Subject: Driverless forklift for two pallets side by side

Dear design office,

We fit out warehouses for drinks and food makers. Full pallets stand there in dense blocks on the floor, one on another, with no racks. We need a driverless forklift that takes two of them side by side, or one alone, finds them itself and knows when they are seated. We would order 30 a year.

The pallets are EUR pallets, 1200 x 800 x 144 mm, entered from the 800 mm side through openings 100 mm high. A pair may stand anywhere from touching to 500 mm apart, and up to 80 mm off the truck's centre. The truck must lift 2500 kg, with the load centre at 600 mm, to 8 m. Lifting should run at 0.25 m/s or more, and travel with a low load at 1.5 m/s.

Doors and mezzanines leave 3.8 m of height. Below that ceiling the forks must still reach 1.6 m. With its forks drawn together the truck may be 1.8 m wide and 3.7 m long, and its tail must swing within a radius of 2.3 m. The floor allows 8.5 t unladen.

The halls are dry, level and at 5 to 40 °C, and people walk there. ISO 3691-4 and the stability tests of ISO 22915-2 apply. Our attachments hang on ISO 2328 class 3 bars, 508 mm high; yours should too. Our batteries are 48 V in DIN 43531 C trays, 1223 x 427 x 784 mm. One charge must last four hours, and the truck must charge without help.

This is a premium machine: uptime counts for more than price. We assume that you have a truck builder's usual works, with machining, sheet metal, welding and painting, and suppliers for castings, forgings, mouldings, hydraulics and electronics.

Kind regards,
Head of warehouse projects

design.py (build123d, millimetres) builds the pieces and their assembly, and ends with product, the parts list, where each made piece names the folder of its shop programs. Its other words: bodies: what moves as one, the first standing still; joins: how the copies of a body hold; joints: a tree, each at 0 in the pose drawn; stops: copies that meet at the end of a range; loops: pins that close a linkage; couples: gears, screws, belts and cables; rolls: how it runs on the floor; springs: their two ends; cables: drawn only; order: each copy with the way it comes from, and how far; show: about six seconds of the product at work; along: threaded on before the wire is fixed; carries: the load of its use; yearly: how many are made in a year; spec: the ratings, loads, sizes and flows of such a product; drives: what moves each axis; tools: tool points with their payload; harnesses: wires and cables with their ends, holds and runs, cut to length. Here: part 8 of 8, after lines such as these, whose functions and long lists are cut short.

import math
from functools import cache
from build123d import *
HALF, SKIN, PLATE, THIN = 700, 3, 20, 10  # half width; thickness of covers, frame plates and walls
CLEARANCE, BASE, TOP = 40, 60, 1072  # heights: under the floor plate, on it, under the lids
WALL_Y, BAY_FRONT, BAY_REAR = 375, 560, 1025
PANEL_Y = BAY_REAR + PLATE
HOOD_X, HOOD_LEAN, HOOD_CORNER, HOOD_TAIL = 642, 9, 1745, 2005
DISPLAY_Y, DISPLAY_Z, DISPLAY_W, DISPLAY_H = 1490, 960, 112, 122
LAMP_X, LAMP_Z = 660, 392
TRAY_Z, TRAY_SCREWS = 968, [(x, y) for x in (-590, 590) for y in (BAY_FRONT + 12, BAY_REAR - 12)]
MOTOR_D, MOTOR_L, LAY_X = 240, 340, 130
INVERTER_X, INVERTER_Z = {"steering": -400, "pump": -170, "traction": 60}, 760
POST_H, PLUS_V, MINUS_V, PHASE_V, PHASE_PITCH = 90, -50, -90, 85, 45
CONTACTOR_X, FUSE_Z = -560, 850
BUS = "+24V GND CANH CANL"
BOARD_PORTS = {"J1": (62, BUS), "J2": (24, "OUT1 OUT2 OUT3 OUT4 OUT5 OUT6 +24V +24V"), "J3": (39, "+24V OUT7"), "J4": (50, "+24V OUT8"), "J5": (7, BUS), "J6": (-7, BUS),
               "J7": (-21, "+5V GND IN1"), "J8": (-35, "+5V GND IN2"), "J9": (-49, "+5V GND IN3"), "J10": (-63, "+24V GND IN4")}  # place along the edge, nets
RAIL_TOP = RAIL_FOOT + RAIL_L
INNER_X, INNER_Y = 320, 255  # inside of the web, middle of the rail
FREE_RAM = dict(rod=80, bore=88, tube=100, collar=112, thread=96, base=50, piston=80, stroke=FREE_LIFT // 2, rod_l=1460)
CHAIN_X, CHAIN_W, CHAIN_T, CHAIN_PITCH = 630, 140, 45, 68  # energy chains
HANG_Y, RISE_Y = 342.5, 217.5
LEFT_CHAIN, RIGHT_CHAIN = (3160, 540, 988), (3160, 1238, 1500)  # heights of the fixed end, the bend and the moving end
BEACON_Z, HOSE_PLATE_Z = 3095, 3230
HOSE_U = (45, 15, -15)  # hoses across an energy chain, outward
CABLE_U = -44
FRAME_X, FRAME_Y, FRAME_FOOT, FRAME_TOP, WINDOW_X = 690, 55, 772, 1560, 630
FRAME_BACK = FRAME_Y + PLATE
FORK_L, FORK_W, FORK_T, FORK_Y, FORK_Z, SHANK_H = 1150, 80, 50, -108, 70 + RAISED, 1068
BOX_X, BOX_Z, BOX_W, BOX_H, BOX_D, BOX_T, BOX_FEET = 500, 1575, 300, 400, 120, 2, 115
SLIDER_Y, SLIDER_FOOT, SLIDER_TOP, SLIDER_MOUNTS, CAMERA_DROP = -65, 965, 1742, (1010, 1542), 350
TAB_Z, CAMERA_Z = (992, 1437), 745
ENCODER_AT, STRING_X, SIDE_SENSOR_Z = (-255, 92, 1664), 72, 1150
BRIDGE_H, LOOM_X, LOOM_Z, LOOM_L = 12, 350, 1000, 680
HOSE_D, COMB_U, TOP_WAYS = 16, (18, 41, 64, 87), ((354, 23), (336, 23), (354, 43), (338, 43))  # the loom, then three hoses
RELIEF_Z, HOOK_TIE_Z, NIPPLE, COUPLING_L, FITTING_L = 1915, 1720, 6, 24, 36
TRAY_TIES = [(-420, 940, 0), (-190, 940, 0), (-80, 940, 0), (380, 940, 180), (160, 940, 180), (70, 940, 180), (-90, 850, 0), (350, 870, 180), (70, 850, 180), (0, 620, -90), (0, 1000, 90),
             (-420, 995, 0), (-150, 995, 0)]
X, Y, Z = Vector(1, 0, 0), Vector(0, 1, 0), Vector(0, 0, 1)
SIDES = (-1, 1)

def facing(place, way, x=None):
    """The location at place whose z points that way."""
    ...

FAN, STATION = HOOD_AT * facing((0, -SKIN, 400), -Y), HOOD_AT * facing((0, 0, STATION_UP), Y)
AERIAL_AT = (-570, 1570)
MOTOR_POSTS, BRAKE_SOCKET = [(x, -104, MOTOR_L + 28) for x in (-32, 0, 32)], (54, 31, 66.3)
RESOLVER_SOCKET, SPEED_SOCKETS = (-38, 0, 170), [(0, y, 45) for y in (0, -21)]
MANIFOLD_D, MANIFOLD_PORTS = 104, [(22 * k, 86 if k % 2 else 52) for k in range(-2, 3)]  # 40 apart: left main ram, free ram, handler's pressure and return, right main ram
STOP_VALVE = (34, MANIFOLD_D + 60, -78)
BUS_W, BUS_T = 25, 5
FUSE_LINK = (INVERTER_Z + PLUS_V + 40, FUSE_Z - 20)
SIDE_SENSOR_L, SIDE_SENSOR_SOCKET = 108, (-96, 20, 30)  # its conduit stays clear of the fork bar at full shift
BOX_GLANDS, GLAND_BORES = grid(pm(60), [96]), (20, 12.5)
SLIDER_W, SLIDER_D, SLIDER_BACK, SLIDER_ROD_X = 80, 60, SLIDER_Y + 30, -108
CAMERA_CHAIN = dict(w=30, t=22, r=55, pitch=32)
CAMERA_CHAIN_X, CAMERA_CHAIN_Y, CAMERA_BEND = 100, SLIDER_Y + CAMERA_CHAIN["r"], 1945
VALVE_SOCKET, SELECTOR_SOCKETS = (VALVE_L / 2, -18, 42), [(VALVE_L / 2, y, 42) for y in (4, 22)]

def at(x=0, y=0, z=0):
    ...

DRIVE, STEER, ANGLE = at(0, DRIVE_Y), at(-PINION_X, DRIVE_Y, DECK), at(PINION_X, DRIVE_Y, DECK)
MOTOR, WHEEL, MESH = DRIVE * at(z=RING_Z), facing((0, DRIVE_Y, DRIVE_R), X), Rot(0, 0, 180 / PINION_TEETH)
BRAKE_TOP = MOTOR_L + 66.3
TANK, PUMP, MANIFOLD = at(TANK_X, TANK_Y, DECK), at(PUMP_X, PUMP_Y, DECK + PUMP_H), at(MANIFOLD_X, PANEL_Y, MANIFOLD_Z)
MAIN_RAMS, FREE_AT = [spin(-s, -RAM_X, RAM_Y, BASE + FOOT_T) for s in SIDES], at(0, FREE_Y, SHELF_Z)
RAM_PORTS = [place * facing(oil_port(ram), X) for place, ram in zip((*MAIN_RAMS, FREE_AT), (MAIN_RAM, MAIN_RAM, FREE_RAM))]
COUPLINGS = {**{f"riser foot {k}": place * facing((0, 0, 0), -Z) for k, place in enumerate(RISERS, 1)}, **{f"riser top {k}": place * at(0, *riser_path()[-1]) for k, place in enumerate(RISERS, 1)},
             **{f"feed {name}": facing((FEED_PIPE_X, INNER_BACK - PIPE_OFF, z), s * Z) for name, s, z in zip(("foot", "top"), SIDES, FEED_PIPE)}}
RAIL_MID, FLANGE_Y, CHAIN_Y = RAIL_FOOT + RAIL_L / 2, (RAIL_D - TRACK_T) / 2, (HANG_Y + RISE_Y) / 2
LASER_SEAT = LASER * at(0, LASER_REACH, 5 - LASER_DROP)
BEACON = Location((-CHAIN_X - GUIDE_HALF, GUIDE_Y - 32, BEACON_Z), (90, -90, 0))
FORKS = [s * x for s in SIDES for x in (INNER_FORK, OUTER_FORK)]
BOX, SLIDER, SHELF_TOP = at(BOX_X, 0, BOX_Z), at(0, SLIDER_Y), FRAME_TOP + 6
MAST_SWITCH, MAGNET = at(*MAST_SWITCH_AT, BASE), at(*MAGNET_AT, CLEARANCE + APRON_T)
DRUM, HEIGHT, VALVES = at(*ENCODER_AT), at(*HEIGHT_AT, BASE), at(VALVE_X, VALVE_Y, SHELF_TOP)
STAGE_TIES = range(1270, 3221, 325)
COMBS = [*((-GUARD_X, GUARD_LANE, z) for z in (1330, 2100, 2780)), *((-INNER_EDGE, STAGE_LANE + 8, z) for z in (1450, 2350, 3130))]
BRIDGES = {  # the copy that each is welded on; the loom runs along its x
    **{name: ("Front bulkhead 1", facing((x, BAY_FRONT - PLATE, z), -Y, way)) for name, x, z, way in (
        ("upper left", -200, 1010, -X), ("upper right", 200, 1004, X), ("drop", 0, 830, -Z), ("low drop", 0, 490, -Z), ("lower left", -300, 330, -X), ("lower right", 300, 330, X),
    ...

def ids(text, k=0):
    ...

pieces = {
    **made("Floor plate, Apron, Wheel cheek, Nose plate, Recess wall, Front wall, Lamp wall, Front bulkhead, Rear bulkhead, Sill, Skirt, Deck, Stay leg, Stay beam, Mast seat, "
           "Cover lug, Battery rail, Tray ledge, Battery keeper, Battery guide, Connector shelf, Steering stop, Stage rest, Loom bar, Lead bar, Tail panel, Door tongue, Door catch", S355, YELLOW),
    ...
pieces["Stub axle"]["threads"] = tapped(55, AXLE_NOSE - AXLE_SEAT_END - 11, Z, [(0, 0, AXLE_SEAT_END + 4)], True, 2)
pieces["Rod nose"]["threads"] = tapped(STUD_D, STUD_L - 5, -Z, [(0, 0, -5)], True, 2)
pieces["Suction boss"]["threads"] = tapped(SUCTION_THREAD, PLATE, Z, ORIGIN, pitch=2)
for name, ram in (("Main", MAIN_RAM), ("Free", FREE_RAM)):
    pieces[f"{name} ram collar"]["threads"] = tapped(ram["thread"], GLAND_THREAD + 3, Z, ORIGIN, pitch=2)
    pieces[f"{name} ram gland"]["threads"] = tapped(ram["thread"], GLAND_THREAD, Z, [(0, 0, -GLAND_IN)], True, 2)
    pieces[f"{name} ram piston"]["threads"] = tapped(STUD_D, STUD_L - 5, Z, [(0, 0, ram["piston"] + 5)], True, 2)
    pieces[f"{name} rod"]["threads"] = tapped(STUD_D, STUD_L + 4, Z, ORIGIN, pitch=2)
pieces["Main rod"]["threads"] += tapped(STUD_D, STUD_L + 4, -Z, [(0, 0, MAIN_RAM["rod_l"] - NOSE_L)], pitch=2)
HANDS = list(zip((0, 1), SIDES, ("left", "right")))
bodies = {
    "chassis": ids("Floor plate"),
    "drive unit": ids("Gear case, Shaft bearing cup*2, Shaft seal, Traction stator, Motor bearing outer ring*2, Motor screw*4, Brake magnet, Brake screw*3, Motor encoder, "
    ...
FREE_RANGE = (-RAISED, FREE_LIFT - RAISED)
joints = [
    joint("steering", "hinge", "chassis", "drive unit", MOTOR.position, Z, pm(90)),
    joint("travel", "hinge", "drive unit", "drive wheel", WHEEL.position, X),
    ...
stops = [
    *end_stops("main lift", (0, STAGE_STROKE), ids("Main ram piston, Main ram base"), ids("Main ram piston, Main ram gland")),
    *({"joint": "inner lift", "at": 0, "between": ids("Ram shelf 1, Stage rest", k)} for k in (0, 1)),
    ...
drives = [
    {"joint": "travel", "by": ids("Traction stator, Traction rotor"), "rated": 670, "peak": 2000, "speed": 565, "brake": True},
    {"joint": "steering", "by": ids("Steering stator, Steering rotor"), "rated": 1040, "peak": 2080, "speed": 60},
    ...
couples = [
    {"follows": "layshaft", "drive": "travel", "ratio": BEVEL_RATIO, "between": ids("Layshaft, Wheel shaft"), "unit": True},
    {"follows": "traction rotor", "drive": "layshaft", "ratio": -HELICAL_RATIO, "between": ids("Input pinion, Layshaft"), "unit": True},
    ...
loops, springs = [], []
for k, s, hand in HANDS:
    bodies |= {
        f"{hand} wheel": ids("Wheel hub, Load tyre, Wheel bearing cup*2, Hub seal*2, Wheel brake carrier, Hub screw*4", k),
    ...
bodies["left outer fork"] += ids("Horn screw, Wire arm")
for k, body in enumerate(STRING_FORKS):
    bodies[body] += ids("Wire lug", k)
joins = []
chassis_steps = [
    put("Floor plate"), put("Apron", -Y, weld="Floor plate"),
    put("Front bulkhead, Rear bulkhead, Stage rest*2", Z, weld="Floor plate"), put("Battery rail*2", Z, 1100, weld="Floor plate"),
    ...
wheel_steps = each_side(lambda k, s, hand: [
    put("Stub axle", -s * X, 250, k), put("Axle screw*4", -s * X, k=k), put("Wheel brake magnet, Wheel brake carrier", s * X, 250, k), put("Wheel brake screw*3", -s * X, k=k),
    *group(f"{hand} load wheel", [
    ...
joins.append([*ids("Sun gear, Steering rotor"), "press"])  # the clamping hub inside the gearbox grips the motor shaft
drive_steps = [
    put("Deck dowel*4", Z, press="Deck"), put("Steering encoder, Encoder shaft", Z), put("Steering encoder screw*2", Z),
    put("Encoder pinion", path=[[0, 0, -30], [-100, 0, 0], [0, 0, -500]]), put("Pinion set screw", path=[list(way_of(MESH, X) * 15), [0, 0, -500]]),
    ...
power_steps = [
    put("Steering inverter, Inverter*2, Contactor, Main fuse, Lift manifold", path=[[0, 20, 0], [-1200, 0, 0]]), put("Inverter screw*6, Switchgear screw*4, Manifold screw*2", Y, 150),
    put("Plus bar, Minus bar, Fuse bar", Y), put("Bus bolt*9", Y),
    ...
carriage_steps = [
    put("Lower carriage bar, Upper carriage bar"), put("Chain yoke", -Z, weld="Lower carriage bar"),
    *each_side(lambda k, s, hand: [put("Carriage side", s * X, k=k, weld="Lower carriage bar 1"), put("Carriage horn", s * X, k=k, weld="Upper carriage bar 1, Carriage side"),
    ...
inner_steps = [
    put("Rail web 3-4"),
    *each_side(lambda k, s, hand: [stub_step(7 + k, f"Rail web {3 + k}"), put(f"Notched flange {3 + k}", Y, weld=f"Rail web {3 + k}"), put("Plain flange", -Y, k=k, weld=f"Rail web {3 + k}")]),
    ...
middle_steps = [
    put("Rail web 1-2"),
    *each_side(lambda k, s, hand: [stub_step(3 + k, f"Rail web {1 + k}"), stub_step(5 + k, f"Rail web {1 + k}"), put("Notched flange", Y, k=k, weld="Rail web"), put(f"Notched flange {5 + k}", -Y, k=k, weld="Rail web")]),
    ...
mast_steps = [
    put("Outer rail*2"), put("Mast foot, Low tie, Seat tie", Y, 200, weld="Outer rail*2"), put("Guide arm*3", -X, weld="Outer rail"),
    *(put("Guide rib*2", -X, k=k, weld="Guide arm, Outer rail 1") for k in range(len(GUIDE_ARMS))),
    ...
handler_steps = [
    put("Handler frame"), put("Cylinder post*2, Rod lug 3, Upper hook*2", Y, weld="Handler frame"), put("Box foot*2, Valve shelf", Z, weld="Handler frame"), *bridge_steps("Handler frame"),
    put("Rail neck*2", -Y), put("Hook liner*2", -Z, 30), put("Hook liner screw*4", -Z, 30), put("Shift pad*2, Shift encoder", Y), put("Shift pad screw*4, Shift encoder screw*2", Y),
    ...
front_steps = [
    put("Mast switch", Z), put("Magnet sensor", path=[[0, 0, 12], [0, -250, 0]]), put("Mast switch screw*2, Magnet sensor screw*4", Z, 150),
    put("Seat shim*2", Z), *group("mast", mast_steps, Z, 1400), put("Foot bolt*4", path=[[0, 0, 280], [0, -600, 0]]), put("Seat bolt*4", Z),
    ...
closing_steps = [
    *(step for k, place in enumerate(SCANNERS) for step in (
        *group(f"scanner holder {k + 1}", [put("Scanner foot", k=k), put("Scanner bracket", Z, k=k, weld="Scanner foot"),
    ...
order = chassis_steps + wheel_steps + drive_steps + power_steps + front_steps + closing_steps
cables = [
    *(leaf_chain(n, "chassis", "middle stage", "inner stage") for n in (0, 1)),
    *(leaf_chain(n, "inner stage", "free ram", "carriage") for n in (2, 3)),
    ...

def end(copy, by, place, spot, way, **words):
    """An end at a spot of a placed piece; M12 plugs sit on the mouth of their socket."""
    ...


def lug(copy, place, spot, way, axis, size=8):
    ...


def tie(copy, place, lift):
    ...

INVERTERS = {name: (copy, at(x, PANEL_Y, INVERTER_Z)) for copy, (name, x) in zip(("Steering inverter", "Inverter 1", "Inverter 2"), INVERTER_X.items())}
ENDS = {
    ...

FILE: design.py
    "fused plus": lug("Bus bolt 8", at(CONTACTOR_X, PANEL_Y, FUSE_LINK[0]), (0, POST_H + BUS_T, 0), X, Y),
    "fan": end("Hood fan", "M8 4", FAN, (60, 0, 25), X),
    "pump in": end("Gear pump", "fitting", PUMP, (85, 75, 0), Y), "pump out": end("Gear pump", "fitting", PUMP, (65, 0, 85), Z),
    "main fuse": lug("Main fuse", at(CONTACTOR_X, PANEL_Y, FUSE_Z), (0, POST_H, 20), Z, Y),
    "control fuse": lug("Main fuse", at(CONTACTOR_X, PANEL_Y, FUSE_Z), (0, 60, 40), X, Z, 5),
    "contactor": end("Contactor", "M12 5", at(CONTACTOR_X, PANEL_Y, INVERTER_Z + PLUS_V + 20), (-23, POST_H - 15, 32), Y),
    "steering motor": end("Steering stator", "M23 6", STEER, (0, 0, 304), Z),
    "resolver": end("Steering stator", "M12 8", STEER * at(z=120), RESOLVER_SOCKET, Z),
    **{name: end("Motor encoder", "M12 8", MOTOR * at(z=BRAKE_TOP), spot, Z) for name, spot in zip(("speed", "rotor speed"), SPEED_SOCKETS)},
    "box splice": {"by": "splice", "body": "handler", "at": [BOX_X + BOX_GLANDS[1][0], BOX_GLANDS[1][1], BOX_Z + 90], "along": list(Z)},
    "brake": end("Brake magnet", "M12 5", MOTOR * at(z=MOTOR_L), BRAKE_SOCKET, Z),
    "angle": end("Steering encoder", "M12 5", ANGLE, (0, 0, 45), Z),
    "manifold": end("Lift manifold", "M12 8", MANIFOLD, (0, MANIFOLD_D, 0), Y), "stop valve": end("Lift manifold", "M12 8", MANIFOLD, STOP_VALVE, Y),
    "display": end("Display", "M12 5", at(), (35 - HOOD_X, DISPLAY_Y, DISPLAY_Z), X),
    "aerial": end("Aerial", "SMA", at(), (*AERIAL_AT, TOP + SKIN - 12), -Z),
    "magnet": end("Magnet sensor", "M12 5", MAGNET, (-60, -35, 60), -X),
    "height": end("Height encoder", "M8 4", HEIGHT, (-30, -38, 25), -Y), "stages": end("Mast switch", "M8 4", MAST_SWITCH, (0, -20, 6), -Y),
    "spot": end("Spot lamp", "M8 4", at(), (LAMP_X, WALL_Y + 16, LAMP_Z), Y),
    "beacon": end("Beacon", "M8 4", at(BEACON.position.X, BEACON.position.Y, BEACON_Z), (-12, 42, 0), Y),
    "laser": end("Navigation laser", "M12 8", LASER_SEAT, (-40, -55, 25), -Y),
    "valves": end("Handler valves", "M12 8", VALVES, VALVE_SOCKET, X),
    "drum": end("Wire encoder", "M12 5", DRUM, (-28, 0, 105), -X),
    "actuator": end("Actuator motor", "M12 5", SLIDER, (0, 0, SLIDER_TOP + 130), Z),
    "camera": end("Pallet camera", "M12 8", SLIDER * at(z=CAMERA_Z), (-20, 28, -30), Y),
    "side sensor": end("Side sensor", "M12 5", at(-FRAME_X, FRAME_BACK, SIDE_SENSOR_Z), SIDE_SENSOR_SOCKET, Z),
}
HOLDS = {
    **{f"tray {k}": tie("Control tray", Location((x, y, TRAY_Z), (0, 0, angle)), 7) for k, (x, y, angle) in enumerate(TRAY_TIES, 1)},
    **{name: tie(f"Tie bridge {n}", place, BRIDGE_H + 6) for n, (name, (_, place)) in enumerate(BRIDGES.items(), 1)},
    **{f"{hand} bar {n}": tie(f"Loom bar {k + 1}", facing((s * LOOM_X, PANEL_Y + y, LOOM_Z), Z, Y), 8) for k, s, hand in HANDS for n, y in enumerate((130, 360, 660), 1)},
    **{f"under bar {n}": tie("Loom bar 1", facing((-LOOM_X, PANEL_Y + y, LOOM_Z - 20), -Z, Y), 5) for n, y in enumerate((260, 480), 1)},
    **{f"{hand} chain 1": tie(f"{hand.title()} energy chain", facing((s * (CHAIN_X + CABLE_U), HANG_Y, LEFT_CHAIN[0] + 15), Y, -Z), 0) for _, s, hand in HANDS},
    **{f"{hand} {name}": tie(copy, facing((s * (CHAIN_X + u), RISE_Y, z), Y, -Z), 0)
       for (_, s, hand), copy, z in zip(HANDS, ("Left chain end", "Loom hook"), (LEFT_CHAIN[2] + 15, RELIEF_Z)) for name, u in zip(("chain 2", "relief 3", "relief 2", "relief 1"), (CABLE_U, *HOSE_U))},
    **{f"comb {n} way {k}": tie(f"Hose comb {n}", facing((x - u, y, z), Y, Z), 0) for n, (x, y, z) in enumerate(COMBS, 1) for k, u in enumerate(COMB_U)},
    **{f"{hand} way {n}": tie(f"Top guide {k + 1}", facing((s * x, INNER_Y, RAIL_TOP + z), Z, Y), 0) for k, s, hand in HANDS for n, (x, z) in enumerate(TOP_WAYS)},
    **{f"hook {k}": tie("Loom hook", facing((x, RISE_Y, HOOK_TIE_Z), Y, -Z), 0) for k, x in ((0, 723), (2, 741), (3, 759))},
    **{f"{name} side {k}": tie(f"Tie bridge {n}", place * Pos(Y * s * 10), 8) for n, (name, (_, place)) in enumerate(BRIDGES.items(), 1) for k, s in zip((2, 3), SIDES)},
    "rod": tie("Camera actuator", facing((SLIDER_ROD_X, SLIDER_Y, 1280), X, -Z), 9),
    "camera chain 1": tie("Camera chain", facing((CAMERA_CHAIN_X, CAMERA_CHAIN_Y + CAMERA_CHAIN["r"], SHELF_TOP + 24), Y, Z), 0),
    "camera chain 2": {"by": "Camera grommet-1", "at": [CAMERA_CHAIN_X, SLIDER_Y, CAMERA_Z + 6], "along": list(Z)},
    **{name.lower(): {"by": f"{name}-1", "at": list((BOX * Pos(*spot, -18)).position), "along": list(Z)} for name, spot in zip(("Handler gland", "Mast gland"), BOX_GLANDS)},
}
BOX_AMPS = 4.2  # camera slide, two coils, board and sensors
KINDS = {  # cable, nets, amps
    "supply": ("2x2.5 cable", "+24V GND", 12), "bus": ("4x0.5 screened twisted-pair cable", BUS, 4), "switch": ("4x0.34 cable", "+24V OSSD1 GND OSSD2", 0.1),
    "station": ("8x0.25 cable", "TEST1 TEST2 AUTO MANUAL RESET LAMP ENABLE1 ENABLE2", 0.1),
    "drive": ("4x0.25 screened twisted-pair cable", BUS, 1), "torque off": ("4x0.34 cable", "STO1 RETURN1 STO2 RETURN2", 0.1), "stop valve": ("8x0.34 cable", "COIL1 COIL2 TEST SHUT +24V GND LOAD1 LOAD2", 0.9),
    "resolver": ("6x0.14 screened twisted-pair cable", "REF1 REF2 SIN1 SIN2 COS1 COS2", 0.1), "stop": ("4x0.34 cable", "TEST1 STOP1 TEST2 STOP2", 0.1),
    "scanner": ("8x0.25 screened cable", "+24V GND OSSD1 OSSD2 FIELD1 FIELD2 FIELD3 WARN", 0.8), "edge": ("2x0.34 cable", "EDGE1 EDGE2", 0.1), "coil": ("2x0.5 robot cable", "COIL1 COIL2", 2.1),
    "speed": ("6x0.14 screened robot cable", "+24V GND A1 B1 A2 B2", 0.1), "valves": ("8x0.34 cable", BOARD_PORTS["J2"][1], 0.9),
    **{ref: (f"{len(nets.split())}x0.34 cable", nets, 0.5) for ref, (_, nets) in BOARD_PORTS.items()},
}
PINS = {  # of supply, return and signals at standard sockets
    **dict.fromkeys(("side sensor", "fan", "spot", "beacon"), "134"),  # M8 and M12 to IEC 60947-5-2
    **{name: "13" for name, plug in ENDS.items() if plug.get("by") == "M12 power"},  # L-coded to IEC 61076-2-111
    "height": "1324",  # CANopen on M8 to CiA 303-1
}


def cable(kind, a, b):
    title, nets, amps = KINDS[kind]
    pins = [PINS.get(name, "2345" if nets == BUS and ENDS[name].get("by") == "M12 5" else "12345678") for name in (a, b)]  # CANopen on M12 keeps pin 1 for the screen
    cores = zip(nets.split(), "brown blue white black grey pink violet orange".split())
    return {"kind": title, "from": a, "to": b, "cores": [[net, pins[0][k], pins[1][k], colour, amps if k < 2 or kind == "valves" else 0.05] for k, (net, colour) in enumerate(cores)]}


def handler_cables():
    """Two single cores and a thin pair, which all bear the bend of the energy chains."""
    supply = [{"kind": "1x2.5 chain cable", "from": "computer mast", "to": "box splice", "cores": [[*core, BOX_AMPS]]} for core in zip(("+24V", "GND"), PINS["computer mast"], "12", ("brown", "blue"))]
    return [*supply, {"kind": "2x0.34 screened twisted-pair chain cable", "from": "computer handler", "to": "box splice", "cores": [["CANH", "4", "3", "white", 0.05], ["CANL", "5", "4", "black", 0.05]]}]


def ready_made(title, d, a, b):
    return {"kind": title, "d": d, "from": a, "to": b, "amps": 0.4}


def loom(name, after, runs, wires=(), cables=()):
    plain = lambda via: [list(v) if isinstance(v, tuple) else v for v in via]
    runs = [{**run, "via": plain(run["via"])} if isinstance(run, dict) else {"via": plain(run), **({"cover": "ties"} if len(cables) > 1 and sum(v in HOLDS for v in run) > 1 else {})} for run in runs]
    named = [v for run in runs for v in run["via"] if isinstance(v, str)]
    return {"name": name, "after": ids(after)[0], "ends": {v: ENDS[v] for v in named if v in ENDS}, "holds": {v: HOLDS[v] for v in named if v in HOLDS},
            "runs": runs, "wires": list(wires), "cables": list(cables)}


def power_lead(net, size, amps, *run):
    return loom(f"Lead {run[0]}", "Battery", [run], [[net, f"{run[0]}.1", f"{run[-1]}.1", size, amps]])


def in_chain(a, b, heights):
    """A run down the hanging strand of a mast chain and up the rising one."""
    (x, _, start), (*_, finish) = ((ENDS | HOLDS)[name]["at"] for name in (a, b))
    r, bend = HANG_Y - CHAIN_Y, heights[1]
    return {"via": [a, round(start + finish - 2 * bend + math.pi * r, -1), (x, CHAIN_Y, bend - r), b], "chain": True}


def hose(name, size, after, *runs):
    """A hydraulic hose, outside x bore, crimped after threading. Those on the mast are thermoplastic over-the-sheave hose to SAE 100R18: 210 bar, least bend radius 50."""
    first, last = (run["via"] if isinstance(run, dict) else run for run in (runs[0], runs[-1]))
    return loom(f"{name} hose", after, runs, cables=[{"kind": f"black hydraulic hose {size}", "d": int(size.split("x")[0]), "from": first[0], "to": last[-1]}])


harnesses = [
    hose("Suction", "34x25", "Battery", ["tank", 280, "pump in"]),
    hose("Pressure", "19x12", "Battery", ["pump out", 330, (210, 1300, 860), "port P"]),
    hose("Return", "19x12", "Battery", ["port T", 280, "filter"]),
    hose("Left ram", "16x10", "Seat bolt", ["port 1", 800, (246, 1035, 936), (246, 560, 922), (190, 510, 918), "hose run side 3", 525, (-130, 525, 820), "left ram side 3", 525, (-222, 518, 270), (-235, 485, 182), "main ram 1"]),
    hose("Right ram", "16x10", "Seat bolt", ["port 5", 895, (334, 1035, 936), (334, 560, 927), (310, 495, 860), "hose drop side 2", 161, "right ram side 2", 525, (222, 518, 270), (235, 485, 182), "main ram 2"]),
    hose("Free lift", "16x10", "Trough screw", ["port 2", 850, (268, 1035, 936), (268, 560, 932), (205, 505, 938), "hose run side 2", 545, (-340, 525, 950), "hose rise", 320,
                                                "comb 1 way 1", 771, "comb 2 way 1", 681, "comb 3 way 1", 680, (-530, 540, 3170), "elbow 3"]),
    hose("Free lift chain", "16x10", "Trough screw", in_chain("stem 3", "left relief 1", LEFT_CHAIN),
         ["left relief 1", 520, (-520, 182, 1230), "comb 4 way 1", 901, (-408, 180, 1900), "comb 5 way 1", 781, (-408, 180, 2740), "comb 6 way 1", 296, (-385, 180, 3325), "left way 1", 530, (-295, 322, 3335), (20, 322, 3385), "feed top"]),
    hose("Free ram", "16x10", "Clamp screw 5", ["feed foot", 265, (160, 290, 215), "free ram"]),
    hose("Handler pressure", "13x8", "Seat bolt", ["port 3", 1135, (290, 1035, 932), (290, 560, 927), (280, 486, 1000), "riser foot 1"]),
    hose("Handler return", "13x8", "Seat bolt", ["port 4", 1100, (312, 1035, 932), (312, 560, 927), (310, 486, 1000), "riser foot 2"]),
    hose("Crown pressure", "13x8", "Trough screw", ["riser top 1", 940, (50, 615, 3360), (-250, 580, 3250), (-470, 530, 3240), "elbow 2"]),
    hose("Crown return", "13x8", "Trough screw", ["riser top 2", 1120, (190, 640, 3360), (-250, 600, 3250), (-470, 550, 3240), "elbow 1"]),
    hose("Stage pressure", "13x8", "Trough screw", in_chain("stem 2", "left relief 2", LEFT_CHAIN),
         ["left relief 2", 525, (-545, 182, 1230), "comb 4 way 2", 901, (-431, 180, 1900), "comb 5 way 2", 781, (-431, 180, 2740), "comb 6 way 2", 310, (-395, 178, 3335), "left way 3", 207, (-310, 318, 3355), "top 1 side 2", 361, "top 2 side 2"],
         ["top 2 side 2", 207, (310, 318, 3355), "right way 3", 208, (378, 192, 3366), "head arm side 2", 455, (556, 280, 3325), (575, 410, 3322), (640, 450, 3300), "elbow 4"]),
    hose("Stage return", "13x8", "Trough screw", in_chain("stem 1", "left relief 3", LEFT_CHAIN),
         ["left relief 3", 525, (-570, 182, 1230), "comb 4 way 3", 901, (-454, 180, 1900), "comb 5 way 3", 781, (-454, 180, 2740), "comb 6 way 3", 312, (-430, 188, 3335), "left way 2", 245, (-310, 340, 3352), "top 1 side 3", 361, "top 2 side 3"],
         ["top 2 side 3", 245, (310, 340, 3352), "right way 2", 190, (395, 194, 3350), "head arm side 3", 390, (540, 280, 3310), (560, 400, 3305), (610, 440, 3292), "elbow 5"]),
    hose("Carriage return", "13x8", "Shift rod screw", in_chain("stem 5", "right relief 2", RIGHT_CHAIN),
         ["right relief 2", 385, (695, 200, 1990), "hook 2", 250, (730, 175, 1610), "driver side 2", 1215, (560, 150, 1420), (380, 148, 1620), (130, 135, 1900), "valves T"]),
    hose("Carriage pressure", "13x8", "Shift rod screw", in_chain("stem 4", "right relief 3", RIGHT_CHAIN),
         ["right relief 3", 405, (722, 218, 1975), "hook 3", 255, (752, 165, 1610), "driver side 3", 1535, (560, 150, 1400), (360, 148, 1620), (80, 135, 1930), "valves P"]),
    power_lead("B+", "70 mm2 flex red", 130, "battery plus", 390, (-470, 625, 908), "plug plus"),
    power_lead("B-", "70 mm2 flex black", 130, "battery minus", 310, "plug minus"),
    power_lead("B+", "70 mm2 flex red", 130, "socket plus", 290, (-555, 1035, 932), (-558, 1100, 965), "main fuse"),
    power_lead("B-", "70 mm2 flex black", 130, "socket minus", 950, (-517, 1035, 925), (-530, 1200, 860), (-520, 1200, 640), (-260, 1160, 590), "pump minus"),
    power_lead("B+ main", "70 mm2 flex red", 130, "charge plus", 635, (-230, 1955, 560), (-320, 1900, 640), "deck 1 side 2", 261, "deck 2 side 2", 390, (-440, 1240, 690), "fused plus"),
    power_lead("B-", "70 mm2 flex black", 130, "charge minus", 625, (-210, 1955, 560), (-290, 1870, 640), "deck 1 side 3", 261, "deck 2 side 3", 670, (-330, 1235, 570), (-80, 1210, 570), "traction minus"),
    power_lead("traction U", "50 mm2 silicone black", 165, "traction U", 388, "lead U", 383, (-10, 1520, 1000), "traction motor U"),
    power_lead("traction V", "50 mm2 silicone black", 165, "traction V", 390, "lead V", 364, (0, 1520, 1000), "traction motor V"),
    power_lead("traction W", "50 mm2 silicone black", 165, "traction W", 393, "lead W", 383, (10, 1520, 1000), "traction motor W"),
    power_lead("pump U", "50 mm2 silicone black", 155, "pump U", 315, "pump motor U"),
    power_lead("pump V", "50 mm2 silicone black", 155, "pump V", 315, "pump motor V"),
    power_lead("pump W", "50 mm2 silicone black", 155, "pump W", 315, "pump motor W"),
    loom("Steering motor", "Battery", [["steering U", 260, "under bar 1"], ["steering V", 245, "under bar 1"], ["steering W", 235, "under bar 1"],
                                       {"via": ["under bar 1", 221, "under bar 2", 240, "steering motor"], "cover": "sleeve"}],
         [[f"steering {phase}", f"steering {phase}.1", f"steering motor.{k}", "4 mm2 silicone black", 24] for k, phase in enumerate("UVW", 1)]),
    loom("Safety supply", "Valve board", [["supply 24 V safety", 195, "safety 24 V"]], cables=[cable("supply", "supply 24 V safety", "safety 24 V")]),
    loom("Computer supply", "Valve board", [["supply 24 V computer", 275, "tray 12", 271, "tray 13", 395, (20, 930, 1035), "computer 24 V"]],
         cables=[cable("supply", "supply 24 V computer", "computer 24 V")]),
    loom("Safety link", "Valve board", [["safety link", 280, "computer link"]], cables=[cable("drive", "safety link", "computer link")]),
    loom("Board link", "Valve board", [["computer board", 200, "tray J1"]], cables=[cable("bus", "computer board", "tray J1")]),
    *(loom(f"Torque-off link {k}", "Battery", [[f"{a} off out", 165, f"{b} off in"]], cables=[cable("torque off", f"{a} off out", f"{b} off in")]) for k, (a, b) in enumerate((("steering", "pump"), ("pump", "traction")), 1)),
    loom("Rear loom", "Edge screw 10", [
        ["supply battery", 220, "tray 1", 231, "tray 2", 111, "tray 3", 115, "tray 11"], ["tray J10", 295, "tray 4"], ["tray J2", 240, "tray 4", 221, "tray 5", 91, "tray 6", 105, "tray 11"],
        ["safety valve", 295, "tray 2"], ["safety contactor", 270, "tray 2"], ["safety rear stop 1", 250, "tray 2"], ["safety scanner 2", 230, "tray 2"], ["safety rear stop 2", 215, "tray 2"],
        ["safety scanner 3", 265, "tray 3"], ["safety brake", 245, "tray 3"], ["safety speed", 225, "tray 3"], ["safety torque off", 215, "tray 3"], ["safety station", 205, "tray 3"],
        ["computer steering", 215, "tray 5"], ["computer pump", 230, "tray 5"], ["computer traction", 245, "tray 5"], ["computer angle", 265, "tray 5"],
        ["computer display", 230, "tray 6"], ["computer aerial", 270, "tray 6"], ["computer pendant", 230, "tray 5"],
        ["tray 11", 450, (-25, 1060, 990), (-180, 1095, 1005), "left bar 1"], ["tray 11", 450, (25, 1060, 990), (180, 1095, 1005), "right bar 1"],
        ["left bar 1", 231, "left bar 2", 301, "left bar 3", 655, (-420, 1905, 560), "left skirt", 385, (-426, 1909, 385), (-455, 1938, 350), (-530, 1965, 320), "scanner 2"],
        ["right bar 1", 231, "right bar 2", 301, "right bar 3", 655, (420, 1905, 560), "right skirt", 385, (426, 1909, 385), (455, 1938, 350), (480, 2012, 320), "scanner 3"],
        ["left bar 1", 335, (-318, 1215, 995), (-320, 1250, 900), "steering inverter"], ["left bar 1", 480, (-230, 1260, 960), (-80, 1230, 850), "pump inverter"], ["left bar 1", 435, (-480, 1260, 900), "contactor"],
        ["left bar 1", 320, (-420, 1210, 990), (-470, 1120, 940), "control fuse"], ["left bar 1", 495, (-385, 1205, 995), (-390, 1230, 900), (-400, 1190, 640), "steering minus"],
        ["right bar 1", 420, (230, 1260, 930), "traction inverter"], ["right bar 1", 415, (310, 1290, 900), "manifold"], ["right bar 1", 500, (350, 1300, 900), (335, 1340, 720), "stop valve"],
        ["left bar 1", 380, (-430, 1250, 920), "steering off in"], ["left bar 1", 345, (-355, 1230, 990), (-362, 1255, 890), "steering feedback"], ["left bar 2", 370, (-310, 1600, 1000), "resolver"],
        ["right bar 1", 460, (200, 1260, 940), "traction feedback"], ["right bar 2", 525, (140, 1540, 1030), "rotor speed"],
        ["left bar 2", 260, "display"], ["left bar 2", 335, "aerial"], ["left bar 3", 425, (-250, 1960, 831), "stop 3"], ["right bar 3", 425, (250, 1960, 831), "stop 4"], ["right bar 3", 415, "fan"],
        ["left bar 3", 510, (-200, 1860, 980), "key"], ["left bar 3", 575, (-180, 1875, 1000), "station"], ["right bar 3", 510, (200, 1860, 980), "pendant"],
        ["right bar 2", 515, (150, 1570, 1030), "speed"], ["right bar 2", 580, (240, 1640, 985), "brake"], ["right bar 2", 535, (290, 1600, 900), "angle"]],
        [["B+ fused", "control fuse.1", "key.1", "2.5 mm2 flex red", 12], ["B+ keyed", "key.2", "supply battery.1", "2.5 mm2 flex red", 12], ["B-", "steering minus.1", "supply battery.3", "2.5 mm2 flex black", 12]],
        [cable("coil", "safety contactor", "contactor"), cable("coil", "safety brake", "brake"), cable("speed", "safety speed", "speed"), cable("valves", "tray J2", "manifold"),
         *(cable("stop", f"safety rear stop {k}", f"stop {k + 2}") for k in (1, 2)), *(cable("scanner", f"safety scanner {k}", f"scanner {k}") for k in (2, 3)),
         *(cable("drive", f"computer {name}", f"{name} inverter") for name in INVERTERS), *(cable("bus", f"computer {name}", name) for name in ("display", "angle")),
         cable("stop valve", "safety valve", "stop valve"), cable("torque off", "safety torque off", "steering off in"), cable("station", "safety station", "station"), cable("drive", "computer pendant", "pendant"),
         cable("resolver", "steering feedback", "resolver"), cable("speed", "traction feedback", "rotor speed"), cable("J10", "tray J10", "fan"), ready_made("coax RG316", 2.5, "computer aerial", "aerial")]),
    loom("Front loom", "Battery", [
        ["safety wheel 1", 265, "tray 7"], ["safety wheel 2", 100, "tray 7"], ["safety height", 295, "tray 7"], ["safety stages", 100, "tray 7"],
        *([f"lower {hand}", 365, (s * 440, 505, 290), (s * 463, 420, 230), f"cheek {k + 1}", 130, f"wheel {k + 1}"] for k, s, hand in HANDS),
        ["safety stop 1", 230, "tray 7"], ["safety stop 2", 200, "tray 7"], ["safety edge 1", 170, "tray 7"], ["safety edge 2", 145, "tray 7"], ["safety scanner 1", 120, "tray 7"],
        ["computer mast", 105, "tray 9"], ["computer handler", 130, "tray 9"], ["computer camera", 155, "tray 9"], ["computer laser", 185, "tray 9"], ["computer magnet", 215, "tray 9"],
        ["tray J3", 205, (440, 825, 982), "tray 8"], ["tray J4", 190, (425, 820, 982), "tray 8", 290, "tray 9", 275, "tray 10"], ["tray 7", 285, "tray 10"],
        ["tray 10", 275, (-40, 535, 1000), "upper left", 450, (-420, 500, 1110), (-490, 455, 1135), "stop 1"], ["tray 10", 275, (40, 535, 1000), "upper right", 450, (420, 500, 1110), (490, 455, 1135), "stop 2"],
        ["tray 10", 255, (0, 520, 965), "drop", 341, "low drop", 392, "lower left", 545, (-490, 490, 330), (-620, 470, 130), "edge 1"],
        ["low drop", 392, "lower right", 540, (490, 495, 322), (620, 470, 130), "edge 2"], ["lower right", 415, (490, 490, 340), "spot"],
        ["lower right", 415, (455, 515, 220), "lane", 151, "lane end", 280, (400, 172, 66), "apron"],
        {"via": ["apron", 400, (60, 110, 60), "scanner 1"], "cover": "orange sleeve"}, {"via": ["apron", 160, "magnet"], "cover": "orange sleeve"}, ["apron", 385, (130, 130, 62), (110, 60, 70), (175, 60, 85), "height"],
        ["apron", 275, (150, 135, 62), (95, 95, 66), "stages"],
        {"via": ["upper left", 545, (-350, 535, 1100), (-362, 630, 1230), "guard 1", 721, "guard 2", 721, "guard 3"], "cover": "braid"},
        ["guard 3", 570, (-330, 720, 2990), (-140, 790, 3010), "outrigger", 190, "laser"], ["guard 3", 560, (-560, 520, 3050), "beacon"],
        ["guard 3", 420, (-470, 500, 3040), "crown", 345, (-545, 385, 3300), "left chain 1"], in_chain("left chain 1", "left chain 2", LEFT_CHAIN),
        ["left chain 2", 365, (-500, 175, 1130), "stage 1"], *([f"stage {k}", STAGE_TIES.step + 0.5, (-385, 175, z + STAGE_TIES.step / 2), f"stage {k + 1}"] for k, z in enumerate(STAGE_TIES[:-1], 1)),
        ["stage 7", 190, (-372, 188, 3322), "left way 0", 245, (-320, 335, 3335), "top 1", 361, "top 2"],
        ["top 2", 245, (320, 335, 3335), "right way 0", 185, (385, 192, 3332), "head arm"],
        ["head arm", 290, (560, 270, 3295), "right chain 1"], in_chain("right chain 1", "right chain 2", RIGHT_CHAIN),
        ["right chain 2", 450, (665, 212, 2020), "hook 0", 245, (722, 168, 1610), "driver", 340, (620, 115, 1400), "mast gland"],
        ["mast gland", 108, "box splice"], ["box splice", 120, "box J1"], ["mast gland", 275, (500, 90, 1660), "handler gland"],
        ["box J2", 250, "handler gland"], ["box J3", 265, "handler gland"], ["box J4", 275, "handler gland"], ["box J5", 240, "handler gland"], ["box J6", 235, "handler gland"], ["box J7", 235, "handler gland"],
        ["box J8", 245, "handler gland"], ["box J9", 230, "handler gland"], ["box J10", 245, "handler gland"],
        {"via": ["handler gland", 275, (370, 96, 1490), "frame 1", 279, "frame 2", 293, "frame 3"], "cover": "braid"},
        *(["frame 1", 225, (160, 110, 1570), (110, 110, 1606), name] for name in ("valves", "selector 5", "selector 6")), ["frame 1", 635, (150, 110, 1600), (50, 20, 1960), "actuator"],
        ["frame 1", 265, (150, 96, 1520), (112, 80, 1488), (100, 50, 1497), (100, 43, 1535), "camera chain 1"], {"via": ["camera chain 1", 1720, (100, -10, 2000), "camera chain 2"], "chain": True},
        ["camera chain 2", 290, (90, 0, 680), (30, 65, 700), "camera"],
        ["frame 1", 765, (70, 60, 1450), (60, -45, 1400), (60, -45, 1100), "string 2"], ["frame 1", 700, (80, 60, 1465), (72, -48, 1400), "string 3"],

        {"via": ["frame 2", 400, (-88, 65, 1508), (-78, -30, 1495), "rod", 335, (-85, -60, 1080), "string 1"], "cover": "orange sleeve"},
        {"via": ["frame 3", 305, (-410, 85, 1600), (-385, 90, 1730), "drum"], "cover": "orange sleeve"},
        ["frame 3", 255, "shift in"], ["frame 3", 245, "shift out"],
        {"via": ["frame 3", 870, (-500, 105, 1640), (-650, 100, 1665), (-790, 95, 1506), "side sensor"], "cover": "grey conduit 23"}],
        [[net, f"box splice.{k}", f"box J1.{k}", f"0.75 mm2 {colour}", BOX_AMPS if k < 3 else 0.05] for k, (net, colour) in enumerate(zip(BUS.split(), ("brown", "blue", "white", "black")), 1)],
        cables=[*(cable(kind, f"safety {kind} {k}", f"{kind} {k}") for kind in ("stop", "edge") for k in (1, 2)), cable("scanner", "safety scanner 1", "scanner 1"),
                cable("drive", "safety height", "height"), cable("switch", "safety stages", "stages"), cable("bus", "computer magnet", "magnet"), cable("J3", "tray J3", "spot"), cable("J4", "tray J4", "beacon"),
                *(ready_made("Cat6 chain cable", 5, f"computer {name}", name) for name in ("laser", "camera")), *handler_cables(),
                *(cable("coil", f"safety wheel {k}", f"wheel {k}") for k in (1, 2)), cable("J3", "box J3", "selector 5"), cable("J4", "box J4", "selector 6"),
                cable("valves", "box J2", "valves"), cable("bus", "box J5", "actuator"), cable("bus", "box J6", "shift in"), cable("bus", "shift out", "drum"), cable("J10", "box J10", "side sensor"),
                *(cable(f"J{k + 6}", f"box J{k + 6}", f"string {k}") for k in (1, 2, 3))]),
]

product = {
    "name": "Driverless high-lift forklift with double-pallet forks",
    "yearly": 30,
    "pieces": pieces, "bodies": bodies, "joins": joins, "joints": joints, "stops": stops, "loops": loops, "springs": springs, "couples": couples, "drives": drives,
    "rolls": {"along": [0, -1, 0], "wheels": [["travel", "Drive tyre-1"], ["left wheel", "Load tyre-1"], ["right wheel", "Load tyre-2"]], "driven_by": "travel"},
    "tools": [{"on": f"Fork-{k + 1}", "at": [x, FORK_Y - 600, FORK_Z], "payload_kg": 625} for k, x in enumerate(FORKS)],
    "carries": [{"on": ids("Fork*4"), "newtons": 24500}],
    "cables": cables, "harnesses": harnesses, "order": order,
    "spec": {
        "grams": 6500000, "volts": 48,
        "loads": [{"in": copy, "bar": 210} for copy in ids("Main ram tube, Free ram tube, Feed pipe")],
        "flows": [{"of": "oil", "bar": 210, "in": list((a * Pos(Z * -depth)).position), "out": list(b.position), "bore": 9} for a, depth, b in (
            (RAM_PORTS[2], 15, FREE_AT * at(z=FREE_RAM["base"] + 50)), (COUPLINGS["feed top"], 5, COUPLINGS["feed foot"] * at(z=-5)))],
    },
    "show": [
        {"move": {"steering": 60, "free lift": -400, "left gap": -400, "right gap": -400, "left spread": -30, "right spread": -30}, "seconds": 1},
        {"move": {"steering": 0, "left gap": 0, "right gap": 0, "left spread": 60, "right spread": 60, "side shift": 60}, "seconds": 1},
        {"move": {"travel": 340}, "seconds": 1.2},
        {"move": {"free lift": FREE_RANGE[1], "tilt": 3, "side shift": 0}, "seconds": 1.4},
        {"move": {"main lift": 1400, "camera": 300}, "seconds": 1.4},
        {"move": {"tilt": 0, "side shift": -60}, "seconds": 0.6},
    ],
}
